**Kick-off: battery spraying quadcopter, 20 L class**

Spraying contractors want a quadcopter for fields too wet, steep or small for a tractor. They fly it daily, carry it by pick-up and pay for their own repairs. We plan 2,000 a year at a middle price: cost matters, but so does a lost spraying day.

Targets:

- Carry 20 L (20 kg) of liquid. Ready to fly with battery and empty tank: 35 kg at most.
- Full thrust at least 1.6 times the weight with a full tank, for gusts.
- Rated rotor power 5,760 W in total, from the contractors' existing 51.8 V, 20 Ah packs. A pack weighs 8 kg. Its body is 86 x 210 mm and 246 mm high, with a rib 5 mm deep on each narrow end. The keyed contacts face down under an overhang on one broad side.
- In flight, no more than 2.6 x 2.6 m over the propellers.
- For the road, with the pack in, no more than 1.0 x 0.85 m and 0.75 m high. One person does this without tools, and nothing comes off that can be lost.
- No single slip of the hand may leave a rotor free to move out of place in flight.
- Spray up to 6 L/min in total, shared between left and right, with droplet size set separately from flow.
- Fill from either side. Change packs without tools.
- Show the pilot the view ahead, and sense obstacles and height over the crop.
- Withstand pesticide, liquid fertiliser, dust and a daily hose-down, at 0 to 40 °C.
- Propellers, motors, pumps and electronics must be replaceable in a farm workshop with ordinary hand tools.

Processes, materials and suppliers are open.

## Design

**Design decisions**

**1. Rotors sized by the pack's power.** I budget 31.5 kg with battery, so 51.5 kg at take-off: 505 N, or 126 N a rotor. With 1,092 mm propellers the ideal hover power is 3.8 kW. I expect 5.5 N m at 2,200 rpm, which is 1.27 kW a shaft and 5.1 kW in all. Propellers of 900 mm would need 1092/900 times as much, 6.1 kW, and exceed the 5,760 W. Full thrust is set at 230 N a rotor.

**2. Long arms in a short load bed.** Removable arms would need a power plug at every joint and a hose coupling at two of them, open to chemicals, so the arms fold. Each reaches 653 mm from its pin to the pod's tip, but the pins stand only 444 mm apart lengthwise. In one plane, front and rear arms would collide. I tilt the frame 12° nose-up and lean the fold axes 6.5° forward. The two arm planes then lie 454 mm x sin 18.5° = 144 mm apart, and the arms stack. They swing 124° into open clips on the rails.

**3. A ladder round the tank.** A 400 mm tank under a centre plate, still 210 mm off the ground, would put the lower arms at 610 mm. The upper plane and its rotor add 144 and 106 mm: 0.86 m, too high. So tank and battery drop between two rails. These are 22.2 x 50.8 x 2 mm boxes in 6063-T6. At mid-length, 230 N x 0.60 m = 138 N m gives about 46 MPa with a rivet-nut hole in the flange. Die-cast forks plug into rails and end beams, bonded and bolted.

**4. A hinge with an open middle.** One long pin would block the wires. Two short 14 mm pins in 42CrMo4 leave room for loom and hose between them. Full thrust puts 230 N x 0.585 m / 0.059 m = 2.3 kN on each. The pin's shoulder sits 4 mm deep in the arm root, so its M8 thread carries no shear. The arm is a 40 x 36 mm carbon tube: 230 N x 0.493 m / 2,160 mm³ = 52 MPa at the sleeve's mouth. The same tube in aluminium would add 0.56 kg over four arms.

**5. A latch that needs two movements.** A cam lever pulls the root against the fork's stops and passes centre by 12°. Peak motor torque (13 N m) and the sideways share of thrust (11.5 N m) act over 38 mm: about 0.65 kN. Disc springs hold 0.9 kN, so the joint stays shut until the nylon cam pad has lost about 0.17 mm; its creep and wear are to be tested. A sprung catch must slide 4 mm before the lever can lift.

**6. Direct-drive motors.** At 80 rpm/V the motor gives 0.119 N m/A. Hover takes 5.5 of 6 N m rated; full thrust takes 10 of 13 N m peak, at 3,000 rpm. That speed needs 37.5 V before winding losses, and a flat pack gives 44 V. The steel shaft runs in two 6001 bearings; the lower one takes the thrust.

**7. Folding blades.** Moulded PA6-GF30 blades turn on 8 mm shoulder bolts between PTFE washers. The neck is a 32 x 12.6 mm oval, cored from below to keep the wall thin. I estimate 44 MPa there at full thrust, still to be tested.

**8. Pods that clamp, cool and seal.** Two glass-filled nylon halves grip the tube, and an M5 bolt through both takes the twist. The speed controller lies on a finned aluminium sink in the floor, with its fins in the open air. Metal sleeves carry the motor screws' clamping force past the nylon.

**9. Droplets from spinning discs.** Nozzles tie droplet size to pressure, and so to flow. A 66 mm disc under each rear motor sets it by speed instead. Two vane pumps feed them. Each moves π(14² - 12.2²) x 15.8 mm³ = 2.3 mL a turn, so 3 L/min needs about 1,300 rpm plus leakage. At 2 bar that takes 0.07 N m of the motor's 0.2 N m, and the rest is for friction. The HDPE tank has a lidded mouth on each side.

**10. A pack that finds its socket.** Flared guides gather the pack and carry it on ledges. The socket only conducts, and an index plunger locks the pack down. Below, two bent 22.2 mm aluminium skids are tied by cross tubes. I take three times the take-off weight, 1.5 kN, as the landing case; the stress in skids and sockets is still to be worked out.

**11. Power and signals.** Two AWG2 leads feed a power board at the tail. Each arm has an AWG10 pair, a CAN pair and its own throttle wire. The front looms run inside the rails. Separate fuses and converters keep a supply fault in the camera, radars or pumps away from flight control. White 8 mm hoses run through the rear arms to the discs.

**Making, at 2,000 a year**

- Rails, beams, divider, heat sinks: aluminium sections, sawn and drilled in jigs, anodised.
- Forks, roots, levers, leg sockets, motor carriers, bell caps, propeller hubs: A380 die castings with draft, machined only at seats, joint faces and holes.
- Pods, blades, guides, clips: moulded PA6-GF30. Pump bodies and lids: PP-GF30. Covers and trays: PC-ABS, parted on a sloping rim.
- Tank: rotationally moulded, with 4 mm walls and spin-welded blind bosses.
- Shafts, pins, rotor rings: turned. Brackets: laser cut and bent.
- Bought: carbon tubes, stators, magnets, bearings, pump and disc motors, battery and socket, flight controller, radars, camera, valves, seals.

**Assembly**

1. Draw the front looms through the rails. Bond the forks into the rails and screw them there, together with the battery guides. Bond on the beams and screw in the divider.
2. Bolt up the skids through beams and forks. Fit cross tubes, clips, trays, boards and battery socket.
3. Build up the tank with pumps and lids, and lower it in.
4. Pin on the arms, fit the latches, and pull looms and hoses through.
5. Close each pod with its motor over the controller.
6. Fit covers, propellers and battery.

For service, four screws free a propeller, four free a pump head, and the strainer comes out with the drain plug.

**Check against the brief**

- 20 L: the tank is sized for it; to be confirmed by filling.
- Mass, 35 kg: 23.5 + 8 = 31.5 kg by budget; to be weighed.
- Thrust, 1.6: 4 x 230 / 505 = 1.82 by design; propeller thrust to be tested. It takes 4 x 10 N m x 314 rad/s = 12.6 kW at the shafts, at least 285 A from a flat pack; the buyer must say whether the packs give that.
- 5,760 W: met as a rating, 4 x 1,440 W. Laden hover should take 4 x 1.27 = 5.1 kW of it at the shafts. With losses, a flat pack then feeds each arm 34 A x 44 V = 1.5 kW; hover power and heating to be tested.
- Flight size: met, about 2.30 x 2.35 m. About 114 mm remains between front and rear discs.
- Road size: met, about 0.85 x 0.70 x 0.64 m, without tools or loose parts.
- One slip: met against knocking a latch open, which takes two movements. Missed for forgetting to shut one: nothing senses an open latch, so the pilot must check all four before take-off. A switch at each latch, closed only by a hooked catch, must keep all rotors from starting. Its place, its sealing and its wires past the hinge are still to be worked out.
- 6 L/min: pump displacement suffices; flow through hoses and discs to be tested. Droplet size is set by disc speed.
- Filling from both sides: met, a lidded mouth on each.
- Changing the existing packs: no tools needed, but the lock's pin needs a hole in the pack's rib, and the guides leave only about 0.5 mm on each broad side and 0.3 mm at each narrow end. Hole and tolerances must be asked of the buyer, or lock and guides changed.
- View, obstacles, crop height: met by camera and two radars, but for obstacles ahead only; nothing looks sideways or back, so the flight controller must turn the nose into every pass and every move between passes before it sets off.
- Chemicals, dust, washing, temperature: to be tested. The boards under the unsealed covers first need a protective coating, which isn't in the model yet.
- Daily flying: life not shown; fatigue of rails, castings and blades is to be worked out and tested.
- Workshop repair: met for the listed units except the pump motors, flow meter and level switch, whose leads share the tank loom's plug; each needs its own, which the model lacks. A new pump body also needs new ear clamps on its hoses. The forks and arm tubes are bonded, and the forks shut in the front looms, so a crash that damages the frame or these looms is a factory job.
- Cost: not costed; to be done before release.

Weak spots: four rotors leave no spare if one fails, so the flight controller must then stop the other three. It must also keep every flight below 7 m/s and 10 m above the ground, inside a fence set 60 m back from people. These functions are still to be programmed. I allow 1 s for the rotors to stop, and a lurch that doubles the speed to 14 m/s. Down a 30° slope the ground drops 8 m in that second, and the fall from 18 m takes another 2.9 s, so the aircraft covers 3.9 s x 14 m/s = 55 m. The lurch, and any slide after the fall, are still to be tested. The rotors' feeds have no fuses of their own, and each controller limits its own current. That can't stop a short in a loom, so each feed needs a fuse at the power board, to be sized to carry full thrust but protect the wire. Its rating, and room for it on the board, are still to be worked out. There is no stop button apart from the pack's own switch: the handset disarms, and the pack is pulled for service. The hinge pin's thread in the casting is short, so it is tightened to only 11 N m. The pump hoses must be cut closely, because longer ones buckle.

**Unwatched latches and unfused rotors**

The model that follows still lacks the latch switches and feed fuses. Both hold up its release.

design.py (build123d, millimetres) builds the pieces and their assembly, and ends with product, the parts list, where each made piece names the folder of its shop programs. Part 1 of 5:

FILE: design.py
"""Agricultural spraying quadcopter: 20 L tank, Z-folding arms, two spinning-disc atomisers. The nose points to -x."""

from functools import cache
from math import acos, cos, degrees, radians, sin, tan

from build123d import *


def turned(x, y, angle):
    return x * cos(radians(angle)) - y * sin(radians(angle)), x * sin(radians(angle)) + y * cos(radians(angle))


# ---- Skeleton
FRAME_Z, FRAME_PITCH = 407, 12  # the rails' middle above the floor, and their slope, nose up
PIN_X, PIN_Y = 227, 180  # fold pins, along and across the rails
FOLD_LEAN = 6.5  # the fold axes lean forward, so that the folded arms stack
SKEW = FRAME_PITCH + FOLD_LEAN
ARM_ANGLE, ARM_LENGTH, FOLD = 49, 585, 124
CORNERS = {"front left": (-1, -1), "front right": (-1, 1), "rear left": (1, -1), "rear right": (1, 1)}
ROTOR_ANGLES = (85, 78, 104, 60)  # of each propeller from its arm
SIDES = (-1, 1)

# ---- Frame
RAIL_W, RAIL_H, BOX_WALL, RAIL_Y = 22.225, 50.8, 2, 148  # 7/8 x 2 inch box; RAIL_Y is its outer face
RAIL_IN = RAIL_Y - RAIL_W
RAIL_SHORT = 26  # from the fold pin to the rail's end
RAIL_HALF = PIN_X - RAIL_SHORT
RAIL_SCREWS = [(r, n) for r in (38, 60) for n in (-16, 16)]  # from the fold pin, and off the rail's middle
BEAM_W, BEAM_FLANGE, BEAM_X = 25.4, 5, 33  # a box with flanges thick enough to tap, outboard of the fold pins
BOND_LINE = 0.45  # epoxy between a fork's spigots and the extrusions takes up the tolerances of both
BEAM_SPIGOT, RAIL_SPIGOT = RAIL_H / 2 - BEAM_FLANGE - BOND_LINE, RAIL_H / 2 - BOX_WALL - BOND_LINE
RIVET_HOLE, RIVET_HEAD, RIVET_DEPTH, CLINCH_HOLE = 6, 1, 8, 4.2  # M4 blind rivet nuts as set, and M3 clinch nuts
BEAM_BOLTS, BEAM_SCREWS = (85, 117), (-12, 12)
TRAY_SCREWS = (-55, 55)
DIVIDER_PORTS, DIVIDER_SCREWS, SPACER_D = [(5, -16), (5, 16)], (-75, -25, 25, 75), 8
CLIP_REACH, CLIP_W, CLIP_BASE, CLIP_DRAFT = 148, 24, 3.5, 0.17  # the draft takes this much off each face of the foot at the screws
CLIP_SCREWS = [(u, v) for u in (-17.5, 17.5) for v in (-14.5, 14.5)]
CLIP_HOOK = (PIN_Y - RAIL_Y - RIVET_HEAD + CLIP_REACH * tan(radians(180 - ARM_ANGLE - FOLD)), CLIP_REACH * tan(radians(SKEW)))
SEAT_X, SEAT_SCREWS, SEAT_FLOOR = 70, (-5, 5), 4
GUIDE_SCREWS, GUIDE_FOOT, GUIDE_LEDGE, GUIDE_TOP, GUIDE_WALL = RAIL_SCREWS[2:], -37, 6, 48, 3
GUIDE_CHEEK, GUIDE_FLARE, GUIDE_STEP = 4, (5, 9), (21, 14.5)  # the mouth opens by 5 over 9
LOCK_X, LOCK_SCREWS, LOCK_LENGTH, LOCK_FOOT, LOCK_HIGH = 135, (-9, 9), 28, 4, 13  # the battery's lock, on the left rail
AERIAL_X = -141
BEAM_MOUNTS, RAIL_MOUNTS, SLOPE_MOUNTS = (95, 107), (-108, -25, 71), [(150, 86), (100, 8)]  # for cable ties
RAIL_GROMMETS, RAIL_GROMMET_T, RAIL_LOOM, RAIL_LINK = (-152, 152), 9, (2.5, 0), (4.5, -10.5)  # looms: inboard and up from the rail's middle
LOOM_D, LINK_D = 11.2, 5.6
MOUNT_H, MOUNT_FLOOR, MOUNT_BRIDGE = 7, 4, 7.5

# ---- Fold hinge and latch; a runs along the arm from the pin, b across it toward the side it folds to
FORK_FACE = PIN_Y - RAIL_Y
FORK_PARTING, SPIGOT_SIDE = FORK_FACE + BOX_WALL, 0.7  # the rail's screws draw the spigot against its outer wall, and epoxy fills the play inboard
FORK_GAP, FORK_EAR, ROOT_GAP, ROOT_EAR = 26, 34, 13, 25  # half heights
PIN_D, PIN_PILOT, PIN_THREAD, PIN_HEAD, BUSH_D = 14, 4, 8, (18.5, 3.5, 16), 16  # head: diameter, height, flats; 230 N of thrust put 2.3 kN on each pin
STOP_A, SEAT_A, SLEEVE_END, ROOT_SCREW_A = 20, 54, 92, 66
LATCH_A, LATCH_B = 8, -38
CAM_R, CAM_THROW, CAM_OVER, LEVER_W = 10.5, 3, 12, 24
CAM_PAD_T, CAM_PEGS, CAM_PEG = 3, [(-33, -7.5), (-33, 7.5)], (3, 5)
BARREL_D, BARREL_FLAT, LATCH_NUT, SWING_BOLT = 12, 4.5, (10, 12), 75
DISC_SPRING, STACK_FITTED = (12.5, 6.2, 0.7), 6.2  # DIN 2093 A 12.5, four pairs, 6.8 free: 0.9 kN, where full thrust and torque pull 0.65 kN
CAM_SINK = 0.03  # into the pad, under that force
BARREL_A = SEAT_A - CAM_SINK + CAM_R + CAM_THROW * cos(radians(CAM_OVER))
KEEPER_END, KEEPER_B = 97, (-29.4, -26.4)  # the tongue that the safety catch hooks under
CATCH_W, CATCH_TRAVEL, CATCH_TIP, CATCH_SCREW, CATCH_BUTTON, CATCH_BACK = 6, 4, 26.5, 61, (76, 83), -3.4
CATCH_SPRING, CATCH_SPRING_AT = {"wire": 0.6, "outer": 6, "active_coils": 6, "free_length": 17, "fitted_length": 12.5}, (84, 3.6)  # 5 to 10 N
TUBE_D, TUBE_BORE, TUBE_START, TUBE_END = 40, 36, 25, -44  # TUBE_END: from the rotor's axis
SLEEVE_BORE, POD_PIN_X, GROMMET_T = TUBE_D + 0.1, -68, 16  # a bolt through pod, tube and grommet
WEEP_D, WEEP_X = 5, -100  # under the tube: what runs in at the hinge drains before it reaches the pod

# ---- Pod and motor, from where the rotor's axis meets the tube's
POD_HALF = [(68, 22), (46, 52), (14, 63), (-24, 60), (-58, 43), (-95, 38)]
POD_WALL, POD_TOP, POD_DECK, POD_FLOOR, POD_FOOT = 3, 23.5, 31, -23.5, -34
POD_BOLTS = [(x, s * y) for x, y in ((-84, 27), (-53, 27), (44, 34)) for s in SIDES]
POD_FLANGE, POD_PIN_SEAT, POD_GASKET_T, CLAMP_GAP = 4, -25, 1, 0.7
INSERT_D, INSERT_HOLE, INSERT_LENGTH = 6.3, 5.6, 8  # M4 heat-set inserts
SIDE_SCREWS, SIDE_SEAT = [(-8, -56.5), (-8, 56.5)], 15
MOTOR_BOSS = 5  # the deck's thickness at the motor's screws, which bear on metal sleeves
HOSE_HOLE, LEAD_HOLE, LAMP_HOLE, PHASE_HOLE = (52, -4), (52, 9), (-65, 27), (0, -40)
PHASE_SLOT = (24, 9, 4)
LAMP_X, LAMP_SCREWS = -76, [(-74, -27), (-74, 27)]
ESC_X, ESC_SIZE = -2, (76, 88)
ESC_SCREWS = [(x, y) for x in (-33, 33) for y in (-37.5, 37.5)]
SINK_W, SINK_BASE, SINK_FIN, PAD_T, BOARD_T = 82, 4, 10, 0.5, 1.6
SINK_SIZE = (ESC_SIZE[0], SINK_W)
SINK_SCREWS = [(x, y) for x in (-22, 22) for y in (-35, 35)]
SINK_Z = POD_FLOOR + POD_WALL
MOTOR_SCREWS = [(x, y) for x in (-16, 16) for y in (-16, 16)]
STATOR_D, STATOR_BORE, STATOR_Z, STATOR_H, SLOTS, POLES = 96, 62, 41, 20, 36, 42
BEARING_BORE, BEARING_D, BEARING_W, BEARING_Z = 12, 28, 8, (33, 52)  # 6001
BEARING_SEAT, FLOATING_SEAT, WAVE_H = BEARING_D - 0.02, BEARING_D + 0.01, 1.4  # N7 below, for the thrust; H7 above, on a wave washer
JOURNAL_D, SHAFT_D = BEARING_BORE - 0.01, BEARING_BORE + 0.01  # g6 in the bearings, m5 in the bell
RING_D, RING_BORE, RING_Z, RING_TOP, CAP_TOP, VENTS = 107.5, 103, 35, 64.5, 73, 18
SHAFT_HEAD = 15
HUB_SCREWS = [(x, y) for x in (-11, 11) for y in (-11, 11)]
PIVOT_R, HUB_DECK, ROOT_T, WASHER_T, PLATE_T = 40, 12, 13, 1, 3.04
HUB_H = HUB_DECK + ROOT_T + 2 * WASHER_T
PIVOT_D, PIVOT_BOSS, PIVOT_SHOULDER = 8, 4.5, 22  # the nut has 0.5 to draw the plate down and set the friction
# Blade rows: from the pivot, leading edge, chord, thickness, pitch angle, height of the leading edge, and the share of the root's full oval in the section.
# The neck has 271 mm2 and a section modulus of 445 mm3: 27 MPa in hover, 44 MPa at 3,000 rpm and 230 N.
BLADE_NECK = [(4, 16, 32, 12.6, 0, 0, 1), (17, 16, 32, 12.6, 0, 0, 1), (33, 16.5, 36, 12, 6, 1.5, 0.8), (50, 19, 49, 9.8, 14, 4, 0.4), (66, 22, 66, 7.2, 18, 5.5, 0.1)]
BLADE = [(82, 24, 73, 5.6, 19, 6, 0), (125, 25, 73, 5.2, 17, 6, 0), (180, 24, 68, 4.6, 15, 6, 0), (245, 22, 62, 4.2, 13, 5, 0), (315, 20, 55, 3.8, 11, 3, 0),
         (385, 17, 47, 3.2, 10, 1, 0), (440, 13, 39, 2.8, 9, -1, 0), (480, 8, 32, 2.3, 8, -4, 0), (506, -2, 21, 1.8, 8, -11, 0)]

# ---- Atomiser, down from the heat sink's fins
STEM_SCREWS = [(x, y) for x in (-15.5, 15.5) for y in (-15.5, 15.5)]
STEM_LENGTH, STEM_LEAD, SHELL_D, SHELL_BORE, SHELL_H, SHELL_FLOOR = 113, -66, 37.5, 30.5, 50, 3
SPINNER_SCREWS, VALVE_SCREWS, SHELL_SCREW = [(0, -9.5), (0, 9.5)], (-14, -42), -5
DISC_D, DISC_DROP, DISC_RIM = 66, 13, -2.2

# ---- Landing gear: the corners of a skid's centre line, seen from the side
SKID = [(-255, 372), (-398, 138), (-355, 20), (-256, 20), (-140, 112), (86, 112), (198, 20), (282, 20), (310, 94), (234, 250), (234, 300)]
SKID_D, SKID_WALL, SKID_BEND, SKID_Y, SKID_SPLAY = 22.225, 2, 40, 103, 12.5
FOOT_X, TEE_Z = (-289, 234), 88
SOCKET_LENGTH, LEG_START, LEG_BOLTS = 62, 16, (30, 50)
PINCH_HALF, PINCH_BOLTS = 7, [(20, -41), (20, -55)]  # the lugs behind the rear sockets run up to the flange
CROSS_D, CROSS_WALL, TEE_REACH, TEE_BACK, TONGUE_T = 19.05, 1.5, 25, -19, 4
CROSS_START, CROSS_BOLT = 15, 26  # from the tee's pivot

# ---- Covers, from the middle of their beam's top. A facet is three corners (and its mirror image), or two in side view.
COVER_WALL, COVER_EDGE, RIM_SLOPE, WELL_Z = 2.5, 5, 15, 44
RIM_Z = {-1: 7, 1: -1}
COVER_FACETS = {
    -1: [[(-136, 43), (-126, 71)], [(-126, 71), (-43, 86)], [(-43, 86), (54, 89)], [(114, -24), (110, 22)], [(-136, -60), (114, -60)],
         [(-136, 46, 43), (-88, 140, 30), (-83, 136, 53)], [(-88, 140, 30), (-26, 152, 13), (-83, 136, 53)], [(-26, 152, 13), (114, 150, -24), (110, 146, 22)],
         [(-126, 45, 71), (-83, 136, 53), (-43, 48, 86)], [(-43, 48, 86), (-83, 136, 53), (-27, 146, 46)], [(-43, 48, 86), (54, 52, 89), (-27, 146, 46)],
         [(54, 52, 89), (110, 146, 22), (-27, 146, 46)]],
    1: [[(114, -32), (98, 14)], [(98, 14), (17, 56)], [(17, 56), (-67, 56)], [(-90, 23), (-74, 42)], [(-90, -70), (114, -70)],
        [(114, 42, -32), (68, 138, -19), (62, 132, 2)], [(68, 138, -19), (20, 151, -6), (62, 132, 2)], [(20, 151, -6), (-90, 150, 23), (-67, 145, 41)],
        [(98, 42, 14), (17, 45, 56), (62, 132, 2)], [(17, 45, 56), (62, 132, 2), (0, 144, 24)], [(17, 45, 56), (-67, 142, 41), (0, 144, 24)]]}
TRAY_Z = -RAIL_H - COVER_WALL
TRAY_FACETS = {
    -1: [[(-136, 43), (-108, -47)], [(-100, TRAY_Z), (0, TRAY_Z)], [(60, -50), (60, 50)], [(-136, 70), (60, 70)],
         [(-136, 46, 43), (-88, 140, 30), (-72, 134, -33)], [(-88, 140, 30), (-26, 152, 13), (-72, 134, -33)], [(-72, 134, -33), (-20, 144, -36), (-60, 104, -53)]],
    1: [[(114, -32), (100, -53)], [(100, TRAY_Z), (0, TRAY_Z)], [(-60, -50), (-60, 20)], [(114, 30), (-60, 30)],
        [(114, 42, -32), (68, 138, -19), (56, 128, -53)], [(68, 138, -19), (20, 151, -6), (56, 128, -53)]]}
ARM_NOTCH = {-1: [(-30, -60), (-24, 18), (-8, 24), (66, 14), (84, -6), (116, -26), (117, -60)], 1: [(-62, -60), (-58, 17), (-40, 18), (18, 9), (28, -8), (30, -60)]}
COVER_SCREWS = {-1: [(-88, s * 62, 27) for s in SIDES] + [(-50, s * 116, 17) for s in SIDES], 1: [(86, s * 36, -28) for s in SIDES] + [(44, s * 108, -16) for s in SIDES]}
ANTENNAS, ANTENNA_TOP, SHELF_Z = [(40, -119), (40, 119)], 76, 45
RIDGES, RIDGE_HALF, RIDGE_H = {-1: (-122, 70), 1: (-50, 94)}, 42, 1.2  # the raised band down the middle
# Boards: end of the frame, middle, size
BOARDS = {"hub": (-1, (-46, -46), (52, 104)), "payload": (-1, (-46, 58), (52, 68)), "power": (1, (46, 0), (56, 140))}
BOARD_Z, BOARD_EDGE = -42, 4.5
LEAD_X, LEAD_PITCH, LEAD_D = -12, 50, 6.6  # holes for the battery's terminals in the power board
XT90_X, XT90_Y, XT90_PITCH, XT90_HOLE = -5, (-61, 61, -46, 46), 11, 6
SHEET_T, SHEET_BEND, DECK_T = 1.9, 2, 3.42
CONTROLLER_AT, CONTROLLER_FEET = (14, 0), [(x, y) for x in (-24, 24) for y in (-34, 34)]
RECEIVER_AT, RECEIVER_SCREWS = (34, -68), [(0, -19), (0, 19)]
NOSE_X, NOSE_W, NOSE_TOP = -102, 50, -12
RADAR_SCREWS, GIMBAL_SCREWS, TERRAIN_SCREWS = [(-16, -18), (16, -18)], [(-76, -16), (-76, 16)], [(-62, 0), (-12, 0)]
CAMERA_AT = (-99, 0, -101)
RADAR_LEAD, BELLY_LEADS = (-108, 0), [(-79, 0), (-37, 15)]  # holes in the tray

# ---- Tank, in the product's frame
TANK_WALL, TANK_EDGE, SHOULDER_Z, SUMP_Z = 4, 9, 444, 210
BOSS_D, BOSS_H, BOSS_HOLE = 22, 2, 12  # welded bosses, whose faces lie on the slope and the back given here
TANK_TICKS = [(-70, z) for z in (474, 487, 500, 513, 526)]  # 14 to 18 L
SLOPE_X, SLOPE_Z, SUMP_SLOPE = -112, 202, 25
RAIL_TOP = [(x, FRAME_Z + RAIL_H / 2 / cos(radians(FRAME_PITCH)) - x * tan(radians(FRAME_PITCH))) for x in (-150, 0)]
TANK_BACK, TANK_BACK_LEAN = (102, 384), 1.5
TANK_TOP = [RAIL_TOP, [(0, SHOULDER_Z + 2), (100, SHOULDER_Z + 2)], [(-198, 480), (-196, 560)], [(-196, 562), (-150, 590)], [(-150, 590), (40, 590)], [(46, 590), (116, 520)],
            [(116, 520), (118, 450)], [(-198, 60, 480), (-128, 139, 460), (-126, 135, 535)], [(-128, 139, 460), (100, 139, 460), (0, 134, 535)],
            [(-120, 134, 535), (40, 134, 535), (0, 61, 590)], [(30, 134, 535), (116, 134, 488), (46, 61, 590)]]
TANK_SHOULDER = [[(0, SHOULDER_Z), (100, SHOULDER_Z)], [(112, 446), (110, 500)], [(-60, 446), (-58, 540)], [(-50, 546), (20, 546)], [(24, 546), (110, 500)],
                 [(0, 150, 446), (100, 150, 446), (20, 146, 530)], [(-44, 134, 446), (-6, 150, 446), (-8, 146, 530)],
                 [(-10, 146, 532), (24, 146, 532), (0, 124, 546)], [(24, 146, 532), (110, 146, 488), (24, 124, 546)], [(92, 150, 446), (112, 128, 446), (90, 147, 500)]]
SLOPE_WALL = [(SLOPE_X + x, SLOPE_Z + z) for x, z in (turned(run, BOSS_H, SUMP_SLOPE) for run in (0, 100))]
BACK_WALL = [(TANK_BACK[0] + x, TANK_BACK[1] + z) for x, z in (turned(-BOSS_H, rise, -TANK_BACK_LEAN) for rise in (0, 100))]
TANK_SUMP = [[(-150, 500), (80, 500)], [(-170, SUMP_Z), (SLOPE_X, SUMP_Z)], SLOPE_WALL, [(57, 281), (100, 330)], BACK_WALL, [(-194, 480), (-178, 210)],
             [(-140, 123, 480), (80, 123, 480), (0, 112, 210)], [(-194, 58, 480), (-136, 123, 480), (-136, 112, 210)], [(104, 100, 480), (82, 123, 480), (80, 114, 300)]]
NECK_AT, NECK_SIZE, NECK_R, LID_TILT, MOUTH = (-34, 93, 606), (154, 72), 20, 12, (116, 36, 12)
COLLAR_SIZE, LID_SIZE, LID_R, LID_TOP, LID_WALL = (165, 85), (169, 89), 26, 17, 2.5
COLLAR_SCREWS = [(s * x, y) for s in SIDES for x, y in ((28, -22.5), (28, 22.5), (63, 0))]  # inside both seals
LID_PIVOT, VENT_HOLE = (91, -2), 6
BEAD_X, BEAD_H = -1, 0.6  # the catch's bead, from its pivot: 7 to 13 N on the tab press the lid down past it
NECK_GASKET_T, LID_GASKET_T, FOAM_LEFT, COLLAR_STOP = 2, 3, 0.7, 5.4
OUTLET_X, OUTLET_HOLE, OUTLET_PORT, LEVEL_AT = -153, 21, -9, (-152, -52)
PUMP_AT, PUMP_Y, PUMP_TURN = (43, -35), 58, 14  # on the sump's slope
PUMP_SCREWS = [(x, y) for x in (-10, 10) for y in (-17.5, 17.5)]
PUMP_H, PUMP_OFF, CHAMBER_D, CHAMBER_FLOOR, CAM_LIFT, PORT_Z, PORT_OFF, PORT_REACH = 26, 1, 28, 10, 1.8, 17, 4, 30
LIP_SEAL_D, LIP_SEAL_W, LIP_SEAT, PUMP_PILOT = 16, 5, 7, 3.5  # the motor's pilot reaches through the bracket into the seal's seat, and centres the pump
VANE_SQUEEZE = 0.8  # of each tip against the chamber's round wall
BRACKET_SCREWS = [(PUMP_AT[0] + x, y) for x in (-15, 15) for y in (-14, 14)]
HOSE_D, PUMP_HOSE_D = 8, 11  # outside; their bores are 6 and 8
METER_SCREWS, PIPE_AT, ELBOW_Y = [(160, -62), (160, 62)], (200, -10), 154

# ---- Battery
BATTERY_X, BATTERY_SIZE, BATTERY_Z, BATTERY_TOP = 164, (86, 210), 230, 476
BATTERY_RIB, PLUNGER_PIN, PLUNGER_THREAD, PLUNGER_TRAVEL = 5, 6, 20, 6  # index plunger M12 x 1.5
PLUG_Z, PLUG_SCREWS = 436, [(-10, 22), (10, 22)]

CLEAR = {3: 3.4, 4: 4.5, 5: 5.5, 6: 6.6}  # clearance holes, ISO 273
PITCH = {3: 0.5, 4: 0.7, 5: 0.8, 6: 1, 8: 1.25, 12: 1.5, 16: 1.5, 20: 1.5}
DRILL_POINT = 0.3  # length of a 118 degree point, in diameters
CUT, KEEP, ASIDE = Mode.SUBTRACT, Mode.INTERSECT, Mode.PRIVATE


# ================================================================ Places

FRAME = Location((0, 0, FRAME_Z), (0, FRAME_PITCH, 0))
SLOPE = Location((SLOPE_X, 0, SLOPE_Z), (0, -SUMP_SLOPE, 0))
DIVIDER = Location((TANK_BACK[0], 0, TANK_BACK[1]), (0, TANK_BACK_LEAN, 0))
WORLD, FLIP = Location(), Rot(180, 0, 0)


def point(place, *xyz):
    return (place * Pos(*xyz)).position


def way(place, *xyz):
    return point(place, *xyz) - place.position


def facing(origin, normal):
    """The place of a screw whose head looks along the normal."""
    return Plane(origin, z_dir=normal).location


def pin_place(end, side):
    return Pos(point(FRAME, end * PIN_X, side * PIN_Y, 0)) * Rot(0, -FOLD_LEAN, 0)


def root_place(end, side):
    """x along the arm and y toward the side it folds to: two of the four roots lie upside down."""
    return pin_place(end, side) * Plane((0, 0, 0), (end, 0, 0), (0, 0, end * side)).location * Rot(0, 0, ARM_ANGLE)


def pod_place(end, side):
    """Each motor is set level across its arm."""
    root = root_place(end, side)
    out = way(root, 1, 0, 0)
    return Plane(point(root, ARM_LENGTH, 0, 0), out, out.cross(Vector(0, 0, 1).cross(out))).location


def clip_place(end, side):
    """On the rail's outer face: y outward, z toward the hook."""
    lean = Rot(0, -FOLD_LEAN, 0)
    return Plane(point(FRAME, end * (PIN_X - CLIP_REACH / cos(radians(SKEW))), side * (RAIL_Y + RIVET_HEAD), 0), way(lean, -end * side, 0, 0), way(lean, 0, 0, -end)).location


def on_skid(x, z, side):
    """The skid is flat, and splayed about the rails' direction."""
    return Vector(x, side * (SKID_Y - point(FRAME.inverse(), x, 0, z).Z * tan(radians(SKID_SPLAY))), z)


def leg_place(end, side):
    """Where a leg's axis meets the underside of its beam; z runs up the leg."""
    top, below = (on_skid(*p, side) for p in SKID[::-end][:2])
    up, seat = (top - below).normalized(), Plane(DECKS[end]).offset(-RAIL_H)
    return Plane(top + up * ((seat.origin - top).dot(seat.z_dir) / up.dot(seat.z_dir)), Vector(0, 1, 0).cross(up), up).location


def skid_place(side):
    a, b, c = (on_skid(*p, side) for p in SKID[2:5])
    return Plane(a, b - a, (b - a).cross(c - a)).location


def tee_place(end, side):
    """On the flank of the skid's arch: y along the tube, x toward the other skid."""
    low, high = (on_skid(*SKID[k], side) for k in ((3, 4) if end < 0 else (6, 5)))
    along = (high - low).normalized()
    up = Vector(0, -side, 0).cross(along)
    return Plane(low + (high - low) * ((TEE_Z - low.Z) / (high.Z - low.Z)), along.cross(up), up * (1 if up.Z > 0 else -1)).location


def cross_place(end, side):
    tee = tee_place(end, side)
    return Plane(point(tee, TEE_REACH, 0, 0), (0, -side, 0), way(tee, 0, 0, 1)).location


def pump_place(side):
    """On the inner face of the bracket's leg: z toward the cover, y up."""
    turned = SLOPE * Pos(PUMP_AT[0], side * PUMP_Y, PUMP_AT[1]) * Rot(0, PUMP_TURN, 0)
    return turned * Plane((0, 0, 0), (side, 0, 0), (0, -side, 0)).location


def board_place(name):
    end, middle, _ = BOARDS[name]
    return DECKS[end] * Pos(*middle, BOARD_Z)


def board_holes(name):
    w, h = BOARDS[name][2]
    return [(i * (w / 2 - BOARD_EDGE), k * (h / 2 - BOARD_EDGE)) for i in SIDES for k in SIDES]


DECKS = {end: pin_place(end, 0) * Pos(end * BEAM_X, 0, RAIL_H / 2) for end in SIDES}
NOSE, TAIL = DECKS[-1], DECKS[1]
RAILS = [FRAME * Pos(0, side * (RAIL_Y - RAIL_W / 2)) for side in SIDES]
ROOTS, PODS, CLIPS, LEGS, TEES, CROSSES = ([place(*c) for c in CORNERS.values()] for place in (root_place, pod_place, clip_place, leg_place, tee_place, cross_place))
ROTORS = [pod * Rot(0, 0, angle) for pod, angle in zip(PODS, ROTOR_ANGLES)]
PIVOTS = [rotor * Rot(0, 0, half) * Pos(PIVOT_R, 0, CAP_TOP + HUB_DECK) for rotor in ROTORS for half in (0, 180)]
SINKS = [pod * Pos(ESC_X, 0, SINK_Z) for pod in PODS]
STEMS = [sink * Pos(0, 0, -SINK_FIN) for sink in SINKS[2:]]
SHELLS = [stem * Pos(0, 0, -STEM_LENGTH) for stem in STEMS]
FEET = [Pos(on_skid(x, SKID[2][1], side)) * Rot(90, 0, 0) for x in FOOT_X for side in SIDES]
NECKS = [Location((NECK_AT[0], side * NECK_AT[1], NECK_AT[2]), (-side * LID_TILT, 0, 0)) for side in SIDES]
LIDS = [neck * Pos(0, 0, FOAM_LEFT * NECK_GASKET_T) for neck in NECKS]
PUMPS = [pump_place(side) for side in SIDES]
SEATS = [rail * Pos(SEAT_X, 0, RAIL_H / 2) for rail in RAILS]
GUIDE_Z = FRAME_Z - BATTERY_X * tan(radians(FRAME_PITCH))
GUIDES = [Plane((BATTERY_X, side * RAIL_IN, GUIDE_Z), (side, 0, 0), (0, -side, 0)).location for side in SIDES]
LOCK = RAILS[0] * Pos(LOCK_X, 0, RAIL_H / 2 + RIVET_HEAD)
LOCK_FACE = RAIL_Y - RAIL_W / 2 - BATTERY_SIZE[1] / 2 - BATTERY_RIB - PLUNGER_THREAD - 0.6  # the thread ends just short of the pack
PLUNGER = LOCK * facing((0, LOCK_FACE, LOCK_HIGH), (0, -1, 0))
AERIALS = [rail * Pos(AERIAL_X, 0, -RAIL_H / 2 - RIVET_HEAD) * FLIP for rail in RAILS]
PLUG = TAIL * Pos(-10, 0, 0) * Rot(0, FOLD_LEAN, 0)  # the heel of the battery socket's bracket, upright
OUTLET = Location((OUTLET_X, 0, SUMP_Z), (0, 0, -45))
ELBOWS = [Plane(point(SLOPE, PIPE_AT[0], side * ELBOW_Y, PIPE_AT[1]), way(SLOPE, 1, 0, 0), (0, -side, 0)).location for side in SIDES]
MOUNTS = ({corner: TAIL * Pos(0, side * (BEAM_MOUNTS if end < 0 else TRAY_SCREWS)[1]) for corner, (end, side) in CORNERS.items()}
          | {"link rear": TAIL * Pos(0, -BEAM_MOUNTS[0]), "link front": NOSE * Pos(0, -BEAM_MOUNTS[1]) * Rot(0, 0, 180), "beam": NOSE * Pos(0, BEAM_MOUNTS[1]) * Rot(0, 0, 180)}
          | {name: RAILS[1] * Pos(x, 0, -RAIL_H / 2 - RIVET_HEAD) * FLIP for name, x in zip(("rail front", "rail middle", "rail rear"), RAIL_MOUNTS)}
          | {name: SLOPE * Pos(x, y) * FLIP * Rot(0, 0, turn) for name, (x, y), turn in zip(("slope", "sump"), SLOPE_MOUNTS, (0, 90))})


# ================================================================ Sketches and features

def poly(corners, r=0):
    turn = sum(a[0] * b[1] - a[1] * b[0] for a, b in zip(corners, corners[1:] + corners[:1]))
    with BuildSketch() as sketch:
        Polygon(*(corners if turn > 0 else corners[::-1]), align=None)
        if r:
            fillet(sketch.vertices(), r)
    return sketch.sketch


def both(half):
    """An outline that is symmetric about x, from its upper half."""
    return half + [(x, -y) for x, y in half[::-1]]


def rect(w, h, r=0, at=((0, 0),)):
    with BuildSketch() as sketch:
        with Locations(*at):
            RectangleRounded(w, h, r) if r else Rectangle(w, h)
    return sketch.sketch


def span(x0, x1, y0, y1, r=0):
    return rect(abs(x1 - x0), abs(y1 - y0), r, [((x0 + x1) / 2, (y0 + y1) / 2)])


def disc(d, at=((0, 0),)):
    with BuildSketch() as sketch:
        with Locations(*at):
            Circle(d / 2)
    return sketch.sketch


def hexagon(flats):
    with BuildSketch() as sketch:
        RegularPolygon(flats / 2, 6, major_radius=False)
    return sketch.sketch


def around(sketch, count):
    with BuildSketch() as pattern:
        with PolarLocations(0, count):
            add(sketch)
    return pattern.sketch


def pad(sketch, z0, z1, draft=0, on=Plane.XY, mode=Mode.ADD):
    """Extrudes a sketch from z0 to z1 of a plane; with draft it narrows toward z1."""
    faces = [on.offset(z0) * (face if z1 > z0 else -face) for face in sketch.faces()]
    return extrude(faces, abs(z1 - z0), taper=draft, mode=mode)


def spun(profile, on=Plane.XY, mode=Mode.ADD):
    """Revolves (radius, z) corners about a plane's normal."""
    return revolve(on.location * Plane.XZ.location * poly(profile), Axis(on.origin, on.z_dir), mode=mode)


def drilled(holes):
    """Cuts a table of holes: place, direction, diameter, depth at full diameter, and the thread's depth where it is tapped."""
    for at, along, d, depth, *thread in holes:
        core = round(d - PITCH[d], 1) if thread else d
        mouth = [(d / 2, min(thread[0], depth))] + [(core / 2, thread[0])] * (thread[0] < depth) if thread else []
        spun([(0, 0), (d / 2, 0), *mouth, (core / 2, depth), (0, depth + DRILL_POINT * core)], Plane(at, z_dir=along), CUT)


def faceted(facets, edge, inset=0):
    """A block, symmetric about y = 0, cut by facets and with rounded edges. With inset: the room inside a wall."""
    facets = [f if len(f) == 3 else [(f[0][0], 0, f[0][1]), (f[1][0], 0, f[1][1]), (f[1][0], 1, f[1][1])] for f in facets]
    middle = sum((Vector(x, 0, z) for f in facets for x, _, z in f), Vector()) / (3 * len(facets))
    with BuildPart() as block:
        Box(2000, 2000, 2000)
        for facet in facets:
            for side in SIDES if facet[0][1] else (1,):
                a, b, c = (Vector(x, side * y, z) for x, y, z in facet)
                normal = (b - a).cross(c - a)
                split(bisect_by=Plane(a, z_dir=normal * normal.dot(a - middle)).offset(-edge), keep=Keep.BOTTOM)
        offset(amount=edge - inset, kind=Kind.ARC)
    return block.part


def folded(line, width, on):
    """A strip of sheet along a line through the middle of its thickness, bent at the corners."""
    with BuildSketch() as section:
        with BuildLine():
            FilletPolyline(*line, radius=SHEET_BEND + SHEET_T / 2)
        trace(line_width=SHEET_T)
    return extrude(on * section.sketch, width / 2, both=True)


UP, DOWN = (0, 0, 1), (0, 0, -1)


# ================================================================ Frame

def rivet_nuts(side):
    """Their places on a rail: under the clips, the tank seat, the battery's lock, the aerial and the tie mounts."""
    rail = RAILS[side > 0]
    return ([clip * facing((u, -RIVET_HEAD, v), (0, 1, 0)) for clip in CLIPS[side > 0::2] for u, v in CLIP_SCREWS]
            + [rail * Pos(SEAT_X + x, 0, RAIL_H / 2) for x in SEAT_SCREWS] + [rail * Pos(LOCK_X + x, 0, RAIL_H / 2) for x in LOCK_SCREWS if side < 0]
            + [rail * Pos(x, 0, -RAIL_H / 2) * FLIP for x in (AERIAL_X, *(RAIL_MOUNTS if side > 0 else ()))])


def rail_holes(side):
    def across(place, *xyz):
        p = point(FRAME.inverse() * place, *xyz)
        return (p.X, RAIL_W / 2, p.Z), (0, -1, 0)
    nuts = [RAILS[side > 0].inverse() * nut for nut in rivet_nuts(side)]
    return ([(*across(FRAME, end * (PIN_X - r), 0, n), CLEAR[5], 24) for end in SIDES for r, n in RAIL_SCREWS]
            + [(*across(DIVIDER, x, 0, z), SPACER_D + 0.1, 24) for x, z in DIVIDER_PORTS]
            + [(nut.position, way(nut, *DOWN), RIVET_HOLE, BOX_WALL + 0.5) for nut in nuts])


def side_rail(side):
    with BuildPart() as rail:
        pad(rect(RAIL_W, RAIL_H), -RAIL_HALF, RAIL_HALF, on=Plane.YZ)
        pad(rect(RAIL_W - 2 * BOX_WALL, RAIL_H - 2 * BOX_WALL), -RAIL_HALF, RAIL_HALF, on=Plane.YZ, mode=CUT)
        drilled(rail_holes(side))
    return rail.part


def make_left_rail():
    return side_rail(-1)


def make_right_rail():
    return side_rail(1)


BEAM_HOLLOW = (BEAM_W - 2 * BOX_WALL, RAIL_H - 2 * BEAM_FLANGE)
BEAM_HOLES = ([((0, side * y, RAIL_H / 2), DOWN, CLEAR[5], 52) for side in SIDES for y in BEAM_BOLTS]
              + [((0, y, face * RAIL_H / 2), (0, 0, -face), 4, 9, 7) for face in SIDES for y in BEAM_SCREWS + TRAY_SCREWS]
              + [((0, side * y, RAIL_H / 2), DOWN, 4, 9, 7) for side in SIDES for y in BEAM_MOUNTS])


def make_end_beam():
    with BuildPart() as beam:
        pad(rect(BEAM_W, RAIL_H), -RAIL_IN, RAIL_IN, on=Plane.XZ)
        pad(rect(*BEAM_HOLLOW), -RAIL_IN, RAIL_IN, on=Plane.XZ, mode=CUT)
        drilled(BEAM_HOLES)
    return beam.part


DIVIDER_SECTION = both([(0, 21), (8, 21), (10, 19), (10, 13), (4, 8)])
DIVIDER_HOLES = ([((x, side * RAIL_IN, z), (0, -side, 0), 5, 18, 15) for side in SIDES for x, z in DIVIDER_PORTS]
                 + [((4, y, 0), (-1, 0, 0), CLEAR[4], 5) for y in DIVIDER_SCREWS])


def make_divider():  # between tank and battery
    with BuildPart() as divider:
        pad(poly(DIVIDER_SECTION), -RAIL_IN, RAIL_IN, on=Plane.XZ)
        drilled(DIVIDER_HOLES)
    return divider.part


def along_rail(r, n):
    """A fork's (x, z) at r from its pin along the rail, and n off the rail's middle."""
    return turned(-r, n, -SKEW)


def fork_channel(half, length, back):
    knee = half * tan(radians(SKEW / 2))
    return poly([(back, -half), (back, half), (knee, half), along_rail(length, half), along_rail(length, -half), (-knee, -half)], 2)


EAR_RIBS = [(-13, 4), (13, 2), (22, -18)]  # place, and where each runs out


@cache
def fork_casting():
    """A bent channel that plugs into rail and beam and carries the wires, with two ears and two stop posts."""
    inner, spigot, side = FORK_FACE + RAIL_W, PIN_Y - BEAM_BOLTS[0] + 8, Plane.XZ
    ear_plan = poly([(-16, -FORK_FACE - 1), (-15, 15), (10, 15), (29.5, -FORK_FACE - 1)])
    with BuildSketch() as ear:
        add(ear_plan)
        fillet(ear.vertices().group_by(Axis.Y)[-1], 14)
    post = poly([(16.5, -FORK_FACE - 1), turned(STOP_A, -22, ARM_ANGLE), turned(STOP_A, -42, ARM_ANGLE), (46, -FORK_FACE - 1)])
    cheek = poly([(46.5, -FORK_EAR), (46.5, FORK_EAR), (-16, FORK_EAR), (-31.5, -16), (-17, -FORK_EAR)], 2)
    with BuildSketch() as channel:
        add(fork_channel(RAIL_SPIGOT - 3, 80, 20))
        add(span(10, 40.4, 3.3 - BEAM_SPIGOT, BEAM_SPIGOT - 3.3, 2))
    with BuildPart() as fork:
        for outline, depth in ((fork_channel(26, RAIL_SHORT, 23), inner), (span(20, 46.4, -23, 23, 2), inner), (cheek, FORK_PARTING + 4)):
            pad(outline, FORK_PARTING, depth, 0.6, side)
            pad(outline, FORK_PARTING, FORK_FACE, 0, side)
        pad(poly([along_rail(r, n) for r, n in both([(20, RAIL_SPIGOT), (70, RAIL_SPIGOT)])], 2), FORK_PARTING, inner - BOX_WALL - SPIGOT_SIDE, 0.6, side)
        pad(rect(BEAM_HOLLOW[0] - 2 * BOND_LINE, 2 * BEAM_SPIGOT, 2, [(BEAM_X, 0)]), inner, spigot, 0.6, side)
        pad(channel.sketch, spigot, FORK_PARTING + 3, 0.6, side, CUT)
        pad(Rot(0, 0, -SKEW) * rect(10, 12, 3, [(-r, n * 17 / 16) for r, n in RAIL_SCREWS]), FORK_PARTING + 2, inner - BOX_WALL - SPIGOT_SIDE, 1.5, side)
        pad(rect(28, 26, 8, [(-1, 0)]), FORK_PARTING + 3, FORK_FACE, 3, side, CUT)
        for s in SIDES:
            for blade, plan in ((span(-17, 31, s * (FORK_GAP - 1), s * FORK_EAR), ear.sketch), (span(15, 48, s * 3.7, s * 10.7), post)):
                add(pad(blade, FORK_FACE, -15, 1, side, ASIDE) & pad(plan, -40, 40, mode=ASIDE))
            for x, tip in EAR_RIBS:
                wedge = poly([(-FORK_PARTING, s * (FORK_EAR - 3)), (-FORK_PARTING, s * (FORK_EAR + 3)), (tip - 6, s * (FORK_EAR + 1.5)), (tip, s * (FORK_EAR - 3))])
                add(pad(rect(3.4, 80, at=[(x, 0)]), FORK_PARTING, -15, 0.6, side, ASIDE) & pad(wedge, -30, 30, on=Plane.YZ, mode=ASIDE))
    return fork.part


FORK_HOLES = ([((x, -FORK_PARTING, z), (0, -1, 0), 5, 22, 20) for x, z in (along_rail(*p) for p in RAIL_SCREWS)]
              + [((BEAM_X, y - PIN_Y, 24), DOWN, CLEAR[5], 49) for y in BEAM_BOLTS])
FORK_BORES = [((0, 0, FORK_EAR), DOWN, BUSH_D, 2 * FORK_EAR + 2), ((*turned(LATCH_A, LATCH_B, ARM_ANGLE), 11), DOWN, 5.97, 24)]
FORK_FLOOR = FORK_FACE - 0.5


@cache
def make_right_fork():
    with BuildPart() as fork:
        add(fork_casting())
        for s in SIDES:
            pad(span(-18, 32, s * 20, s * FORK_GAP), FORK_FLOOR, -16, on=Plane.XZ, mode=CUT)
        drilled(FORK_HOLES + FORK_BORES)
    return fork.part


def make_left_fork():
    with BuildPart() as fork:
        mirror(make_right_fork(), Plane.XZ)
    return fork.part


def ear_core():
    """Cores an ear's pin hole, and a pocket beside it."""
    top = ROOT_EAR + 4
    with BuildPart() as core:
        pad(span(-5, 19, -6, 6), top, top + 26)
        pad(disc(6.4), top, ROOT_GAP - 1, 1.5)
        pad(span(11, 18, -4.5, 4.5, 1.5), top, ROOT_GAP + 4, 2)
    return core.part


@cache
def root_casting():
    """The sleeve of an arm, with two ears for the stub pins, two wings that the latch presses on the fork's posts, and a lug that ends in the catch's keeper."""
    end, wing_end = Plane.YZ, SEAT_A - CAM_PAD_T
    with BuildSketch() as ear:
        add(poly(both([(-14, 13), (STOP_A, 21)])))
        fillet(ear.vertices().group_by(Axis.X)[0], 13)
    with BuildPart() as root:
        pad(rect(48, 2 * ROOT_EAR + 2.4, 3), STOP_A, TUBE_START + 1, 1, end)
        pad(disc(47.4), STOP_A, 76, 0.6, end)
        pad(disc(44.6), 76, SLEEVE_END, 1, end)
        pad(rect(11, 52, 2), STOP_A, 74, 0.6, end)
        add(pad(poly(both([(KEEPER_B[0] - 0.3, 3.3), (-20, 3.6)])), 70, SLEEVE_END, 0.6, end, ASIDE) & pad(poly([(70, -20), (78, -30), (93, -30), (93, -20)]), -4, 4, mode=ASIDE))
        pad(span(*KEEPER_B, -3, 3), SLEEVE_END, KEEPER_END, 1, end)
        for s in SIDES:
            pad(poly([(-45, s * 4.1), (-17, s * 3.7), (-17, s * 11), (-45, s * 11)], 1), STOP_A, wing_end, 0.6, end)
            for half, inner, plan in ((22, ROOT_EAR - 6, ear.sketch), (9, ROOT_GAP - 0.4, span(-9.5, 40, -9.5, 9.5, 9))):
                add(pad(span(-half, half, s * inner, s * (ROOT_EAR + 0.9)), STOP_A, -15, 1, end, ASIDE) & pad(plan, -30, 30, mode=ASIDE))
        pad(disc(39.6), SLEEVE_END, TUBE_START, 0.6, end, CUT)
        pad(rect(32, 2 * ROOT_GAP - 1, 11), TUBE_START, STOP_A, 3, end, CUT)
    return root.part


PIN_SEAT = ROOT_EAR - PIN_PILOT
ROOT_HOLES = ([((0, 0, s * PIN_SEAT), (0, 0, -s), PIN_THREAD, 14, 11) for s in SIDES] + [((ROOT_SCREW_A, 0, s * 26), (0, 0, -s), 4, 10, 8) for s in SIDES]
              + [((SEAT_A - CAM_PAD_T, b, z), (-1, 0, 0), CAM_PEG[0], CAM_PEG[1] + 1) for b, z in CAM_PEGS])
ROOT_FLOOR = STOP_A - 0.5
ROOT_SCREW_SEAT = 25.6  # on the drafted rib


def make_arm_root():
    with BuildPart() as root:
        add(root_casting())
        add([ear_core(), FLIP * ear_core()], mode=CUT)
        r = SLEEVE_BORE / 2
        spun([(0, TUBE_START), (r, TUBE_START), (r, SLEEVE_END - 0.5), (r + 0.5, SLEEVE_END), (0, SLEEVE_END)], Plane.YZ, CUT)
        for s in SIDES:
            pad(span(-24, 24, s * ROOT_EAR, s * 28), ROOT_FLOOR, -16, on=Plane.YZ, mode=CUT)
            pad(disc(PIN_D), s * PIN_SEAT, s * ROOT_EAR, mode=CUT)
        drilled(ROOT_HOLES)
    return root.part


PIN_R, PIN_LENGTH, PIN_RELIEF = PIN_D / 2 - 0.01, FORK_EAR - PIN_SEAT, (6.4, 2)


def make_hinge_pin():
    """Its shoulder stands in a bored seat of the root's ear, so that the thread only draws it home. It is tightened to 11 N m."""
    (head, high, flats), (neck, relief), r = PIN_HEAD, PIN_RELIEF, PIN_THREAD / 2
    end = ROOT_GAP - PIN_SEAT
    with BuildPart() as pin:
        spun([(0, end), (r - 0.7, end), (r, end + 0.7), (r, -relief), (neck / 2, -relief), (neck / 2, 0), (PIN_R - 0.2, 0), (PIN_R, 0.2), (PIN_R, PIN_LENGTH),
              (head / 2, PIN_LENGTH), (head / 2, PIN_LENGTH + high), (0, PIN_LENGTH + high)])
        pad(rect(flats, 2 * head), end, PIN_LENGTH + high, mode=KEEP)
    return pin.part


def make_cam_pad():  # the cam slides on it, and its cradle keeps the swing bolt from rolling inboard
    with BuildSketch() as face:
        add(span(-43, -30.2, -LEVER_W / 2, LEVER_W / 2, 1))
        add(disc(6.2, [(LATCH_B, 0)]), mode=CUT)
        add(poly(both([(-44, 4), (LATCH_B, 3.1)])), mode=CUT)
    with BuildPart() as seat:
        pad(face.sketch, SEAT_A - CAM_PAD_T, SEAT_A, on=Plane.YZ)
        pad(disc(CAM_PEG[0] + 0.1, CAM_PEGS), SEAT_A - CAM_PAD_T, SEAT_A - CAM_PAD_T - CAM_PEG[1], on=Plane.YZ)
    return seat.part


CAM_AT = turned(-CAM_THROW, 0, CAM_OVER)
LEVER_BORE = [((0, 0, LEVER_W / 2), DOWN, BARREL_D, LEVER_W + 2)]
CATCH_LUGS = [(CATCH_SCREW - 3, CATCH_SCREW + 3), CATCH_BUTTON]


@cache
def lever_casting():
    """An eccentric that goes past centre as the heel of its paddle comes down on the arm tube. The safety catch slides in the paddle."""
    heel, parting = -LATCH_B - TUBE_D / 2, -CAM_AT[1]
    spring_end = CATCH_SPRING_AT[0] + CATCH_SPRING["fitted_length"] + 0.4
    paddle = poly(both([(-16, LEVER_W / 2), (10, LEVER_W / 2), (16, 14), (32, 14), (42, 10), (103, 9)]), 3)
    slot = poly(both([(-20, 3.9), (-9.5, 3.9), (-9.5, 6.7), (24, 6.7)]))
    pocket = poly(both([(20, 11), (31, 11), (41, 7.2), (82, 6.6), (87, 4), (spring_end, 4)]), 0.8)
    with BuildSketch() as profile:
        add(poly([(0, -4), (104, -2.5), (104, 5), (100, heel), (96, heel), (86, 8), (0, 8)]))
        add(disc(2 * CAM_R, [CAM_AT]))
    with BuildPart() as lever:
        for depth in (12, -20):
            pad(paddle, parting, depth, 1, Plane.XZ)
        for depth in (12, -12):
            pad(slot, depth + parting, parting, 1, Plane.XZ, CUT)
        pad(profile.sketch, -20, 20, mode=KEEP)
        pad(pocket, -19, 0, 1.5, Plane.XZ, CUT)
        for x0, x1 in CATCH_LUGS:
            for depth in (5, -5):
                pad(span(x0 - 0.15, x1 + CATCH_TRAVEL + 0.15, -CATCH_W / 2 - 0.3, CATCH_W / 2 + 0.3), depth + parting, parting, 1, Plane.XZ, CUT)
    return lever.part


def make_latch_lever():
    with BuildPart() as lever:
        add(lever_casting())
        drilled(LEVER_BORE)
    return lever.part


CATCH_HOLE = [((CATCH_SCREW, CATCH_BACK, 0), (0, 1, 0), 2.4, 10)]


@cache
def safety_moulding():
    """Its ramped nose snaps under the root's keeper as the lever shuts; the thumb slides it back by the button."""
    tip, under, (tail, level) = CATCH_TIP, KEEPER_B[1] - LATCH_B + 0.3, CATCH_SPRING_AT
    (b0, b1), throat = CATCH_BUTTON, tip + 4
    hook = poly([(throat, 0.1), (tail, 0.1), (tail, 8), (throat + 7, 17.2), (throat - 0.5, 17.2), (tip, under + 0.6), (tip, under), (throat, under)])
    lug, button = span(*CATCH_LUGS[0], CATCH_BACK, 1), poly([(b0, 1), (b0, -6.5), (b0 + 2, -6.5), (b1, -4), (b1, 1)])
    with BuildPart() as catch:
        for s in SIDES:
            for profile in (hook, lug, button):
                pad(profile, 0, s * CATCH_W / 2, 1)
            for pocket in ([(throat + 3.5, 2.8), (57, 2.8), (57, 10.6), (throat + 3.5, 14.5)], [(65, 2.6), (tail - 2.5, 2.6), (tail - 2.5, 6), (65, 9.2)]):
                pad(poly(pocket, 1), s * CATCH_W / 2, s * 1.2, 2, mode=CUT)
        pad(disc(4.4, [(level, 0)]), tail - 1, tail + 8, on=Plane.YZ)
    return catch.part


def make_safety_catch():
    with BuildPart() as catch:
        add(safety_moulding())
        drilled(CATCH_HOLE)
    return catch.part


def make_catch_spring():
    return ring(CATCH_SPRING["outer"] - 2 * CATCH_SPRING["wire"], CATCH_SPRING["outer"], 0, CATCH_SPRING["fitted_length"])


BARREL_R = BARREL_D / 2 - 0.025
BARREL_HOLES, BARREL_NOTCH = [((BARREL_FLAT, 0, 0), (-1, 0, 0), 6.1, BARREL_D), ((0, 0, LEVER_W / 2), DOWN, 4, LEVER_W / 2, LEVER_W / 2)], 12.7
BARREL_SCREW_SUNK = 1  # the drag screw's tip then bears on the swing bolt


def make_latch_barrel():
    """The lever's pivot. It slides on the swing bolt against the disc springs on its flat; a nylon-tipped screw drags just enough to keep the open lever from swivelling."""
    with BuildPart() as barrel:
        Cylinder(BARREL_R, LEVER_W)
        chamfer(barrel.edges().filter_by(GeomType.CIRCLE).sort_by(Axis.Z)[-1], 0.5)
        pad(rect(BARREL_D, BARREL_NOTCH), BARREL_FLAT, BARREL_D, on=Plane.YZ, mode=CUT)
        drilled(BARREL_HOLES)
    return barrel.part


CLIP_JAW, CLIP_WALL = 22.1, 4.5
CLIP_PAD, PAD_SIZE = (CLIP_HOOK[0] + 14, CLIP_HOOK[1] + CLIP_JAW + 1.5), (20, 8, 7)  # the pad lies beyond the tube's crown, which lifts pad and hook by 3.4 to pass

CLIP_HOLES = [((u, CLIP_BASE, v), (0, -1, 0), CLEAR[4], 5) for u, v in CLIP_SCREWS]


@cache
def clip_moulding():
    """An open hook for the folded arm, on two struts with a web between them."""
    y, z = CLIP_HOOK
    with BuildSketch() as hook:
        add(rect(90, 2 * (CLIP_JAW + CLIP_WALL), CLIP_JAW + CLIP_WALL - 0.1, [(y + 45 - CLIP_JAW - CLIP_WALL, z)]))
        add(poly([(1, -22), (4, -22), (y + 4, z - CLIP_JAW - 2), (y - CLIP_JAW - 2, z + 6), (4, 22), (1, 22)]))
        add(rect(90, 2 * CLIP_JAW, CLIP_JAW - 0.1, [(y + 45 - CLIP_JAW, z)]), mode=CUT)
        add(span(y + 20.5, y + 90, 0, 2 * z), mode=CUT)
    with BuildSketch() as pocket:
        add(poly([(CLIP_BASE + 0.1, -18), (y + 0.5, z - CLIP_JAW - 1), (y - CLIP_JAW - 1, z + 2.5), (CLIP_BASE + 0.1, 17.5)]))
        add(disc(2 * CLIP_JAW + 8, [CLIP_HOOK]), mode=CUT)
        fillet(pocket.vertices(), 1)
    with BuildPart() as clip:
        for s in SIDES:
            pad(hook.sketch, 0, s * CLIP_W / 2, 0.6, Plane.YZ)
            pad(span(-CLIP_DRAFT, CLIP_BASE, -22, 22), 0, s * 23, 0.6, Plane.YZ)
            pad(pocket.sketch, s * CLIP_W / 2, s * 1.2, 0.7, Plane.YZ, CUT)
            pad(rect(PAD_SIZE[1] + 0.3, 2 * PAD_SIZE[2] + 0.25, at=[(CLIP_PAD[0], CLIP_PAD[1] - PAD_SIZE[2])]), s * CLIP_W / 2, 0, 0.6, Plane.YZ, CUT)
    return clip.part


def make_arm_clip():
    with BuildPart() as clip:
        add(clip_moulding())
        drilled(CLIP_HOLES)
    return clip.part


def make_tank_seat():
    with BuildPart() as seat:
        pad(rect(46, 23, 3), 40, 0, 1)
        pad(rect(41, 18, 1.5), 40, SEAT_FLOOR, 1, mode=CUT)
        pad(rect(20, 10, 4), 0, RIVET_HEAD, mode=CUT)
        split(bisect_by=seat_rim(), keep=Keep.BOTTOM)
        pad(disc(CLEAR[4], [(x, 0) for x in SEAT_SCREWS]), 0, SEAT_FLOOR, mode=CUT)
    return seat.part


def seat_rim():
    """The level underside of the tank's shoulder."""
    return Plane(SEATS[0].inverse() * Pos(SEATS[0].position.X, SEATS[0].position.Y, SHOULDER_Z))


def guide_relief():
    """Above the ledge, cheeks and ribs stand back from the rail, to clear the rear cover."""
    return poly([(GUIDE_LEDGE, 0), GUIDE_STEP, (GUIDE_TOP + 2, GUIDE_STEP[1]), (GUIDE_TOP + 4, 0)])


def make_battery_guide():
    """Screwed through the rail into the fork. Its slots serve either side, and set the pack over its socket. Flared cheeks and ribs gather the pack."""
    screws = [point(GUIDES[1].inverse() * FRAME, PIN_X - r, 0, n) for r, n in GUIDE_SCREWS]
    half, gap, (flare, rise) = BATTERY_SIZE[0] / 2 + 0.2, RAIL_IN - BATTERY_SIZE[1] / 2 - 0.3, GUIDE_FLARE
    inner = [(half, GUIDE_FOOT), (half, GUIDE_TOP - rise), (half + flare, GUIDE_TOP)]
    cheek = inner + [(half + flare + 2.2, GUIDE_TOP)] + [(x + GUIDE_CHEEK, y) for x, y in inner[1::-1]]
    rib = poly([(GUIDE_FOOT, 0), (GUIDE_FOOT, gap), (GUIDE_STEP[0] - rise, gap), (GUIDE_STEP[0], gap - flare), (GUIDE_STEP[0], 0)])
    with BuildPart() as guide:
        for s in SIDES:
            pad(poly([(s * x, y) for x, y in cheek]), 0, gap + 18, 0.6)
            add(pad(span(s * 34, s * 37, GUIDE_FOOT, GUIDE_STEP[0]), 0, gap, 0.6, mode=ASIDE) & pad(rib, -half, half, on=Plane.YZ, mode=ASIDE))
        pad(guide_relief(), -60, 60, on=Plane.YZ, mode=CUT)
        for back in (span(-half - GUIDE_CHEEK, half + GUIDE_CHEEK, GUIDE_FOOT, GUIDE_LEDGE), span(-13, 13, 0, 22, 3)):
            pad(back, 0, GUIDE_WALL, 0.6)
        pad(span(-half - 1, half + 1, GUIDE_LEDGE - GUIDE_WALL, GUIDE_LEDGE), 0, gap, 0.6)
        for screw in screws:
            pad(rect(2 * abs(screw.X) + CLEAR[5] + 2, CLEAR[5], 2.7, [(0, screw.Y)]), 0, GUIDE_WALL, mode=CUT)
    return guide.part


LOCK_BAR, LOCK_EDGE = 22.225, -6  # 7/8 inch square
LOCK_HOLES = [((0, LOCK_FACE, LOCK_HIGH), (0, 1, 0), 12, 16, 13)] + [((x, 0, LOCK_FOOT), DOWN, CLEAR[4], LOCK_FOOT + 1) for x in LOCK_SCREWS]


def make_lock_block():  # carries the plunger that locks the pack down on its ledges
    with BuildPart() as block:
        pad(span(LOCK_EDGE, LOCK_EDGE + LOCK_BAR, 0, LOCK_BAR), -LOCK_LENGTH / 2, LOCK_LENGTH / 2, on=Plane.YZ)
        pad(span(LOCK_EDGE, LOCK_FACE, LOCK_FOOT, LOCK_BAR), -LOCK_LENGTH / 2, LOCK_LENGTH / 2, on=Plane.YZ, mode=CUT)
        drilled(LOCK_HOLES)
    return block.part


# ================================================================ Landing gear

def skid_corners():
    """The centre line in the skid's own plane, from the front socket to the rear one."""
    line = [point(LEGS[1], 0, 0, -LEG_START), *(on_skid(*p, 1) for p in SKID[1:-1]), point(LEGS[3], 0, 0, -LEG_START)]
    return [Vector(p.X, p.Y) for p in (point(skid_place(1).inverse(), *p) for p in line)]


def skid_holes():
    line = skid_corners()
    return [(a + (b - a).normalized() * (z - LEG_START) + Vector(0, 0, 12), DOWN, CLEAR[4], 24) for a, b in (line[:2], line[:-3:-1]) for z in LEG_BOLTS]


def make_skid():
    line = skid_corners()
    with BuildPart() as skid:
        with BuildLine() as path:
            FilletPolyline(*line, radius=SKID_BEND)
        with BuildSketch(Plane(line[0], z_dir=line[1] - line[0])):
            Circle(SKID_D / 2)
            Circle(SKID_D / 2 - SKID_WALL, mode=CUT)
        sweep(path=path.line)
        drilled(skid_holes())
    return skid.part


def socket_seat(end):
    """The underside of the beam, seen from the socket on the right."""
    return Plane(leg_place(end, 1).inverse() * DECKS[end] * Pos(0, 0, -RAIL_H))


def leg_bolt_way(end, side):
    """The cross bolts stand square to the skid's plane, heads outward."""
    return way(leg_place(end, side).inverse() * skid_place(side), 0, 0, -side)


SOCKET_R = 15.8
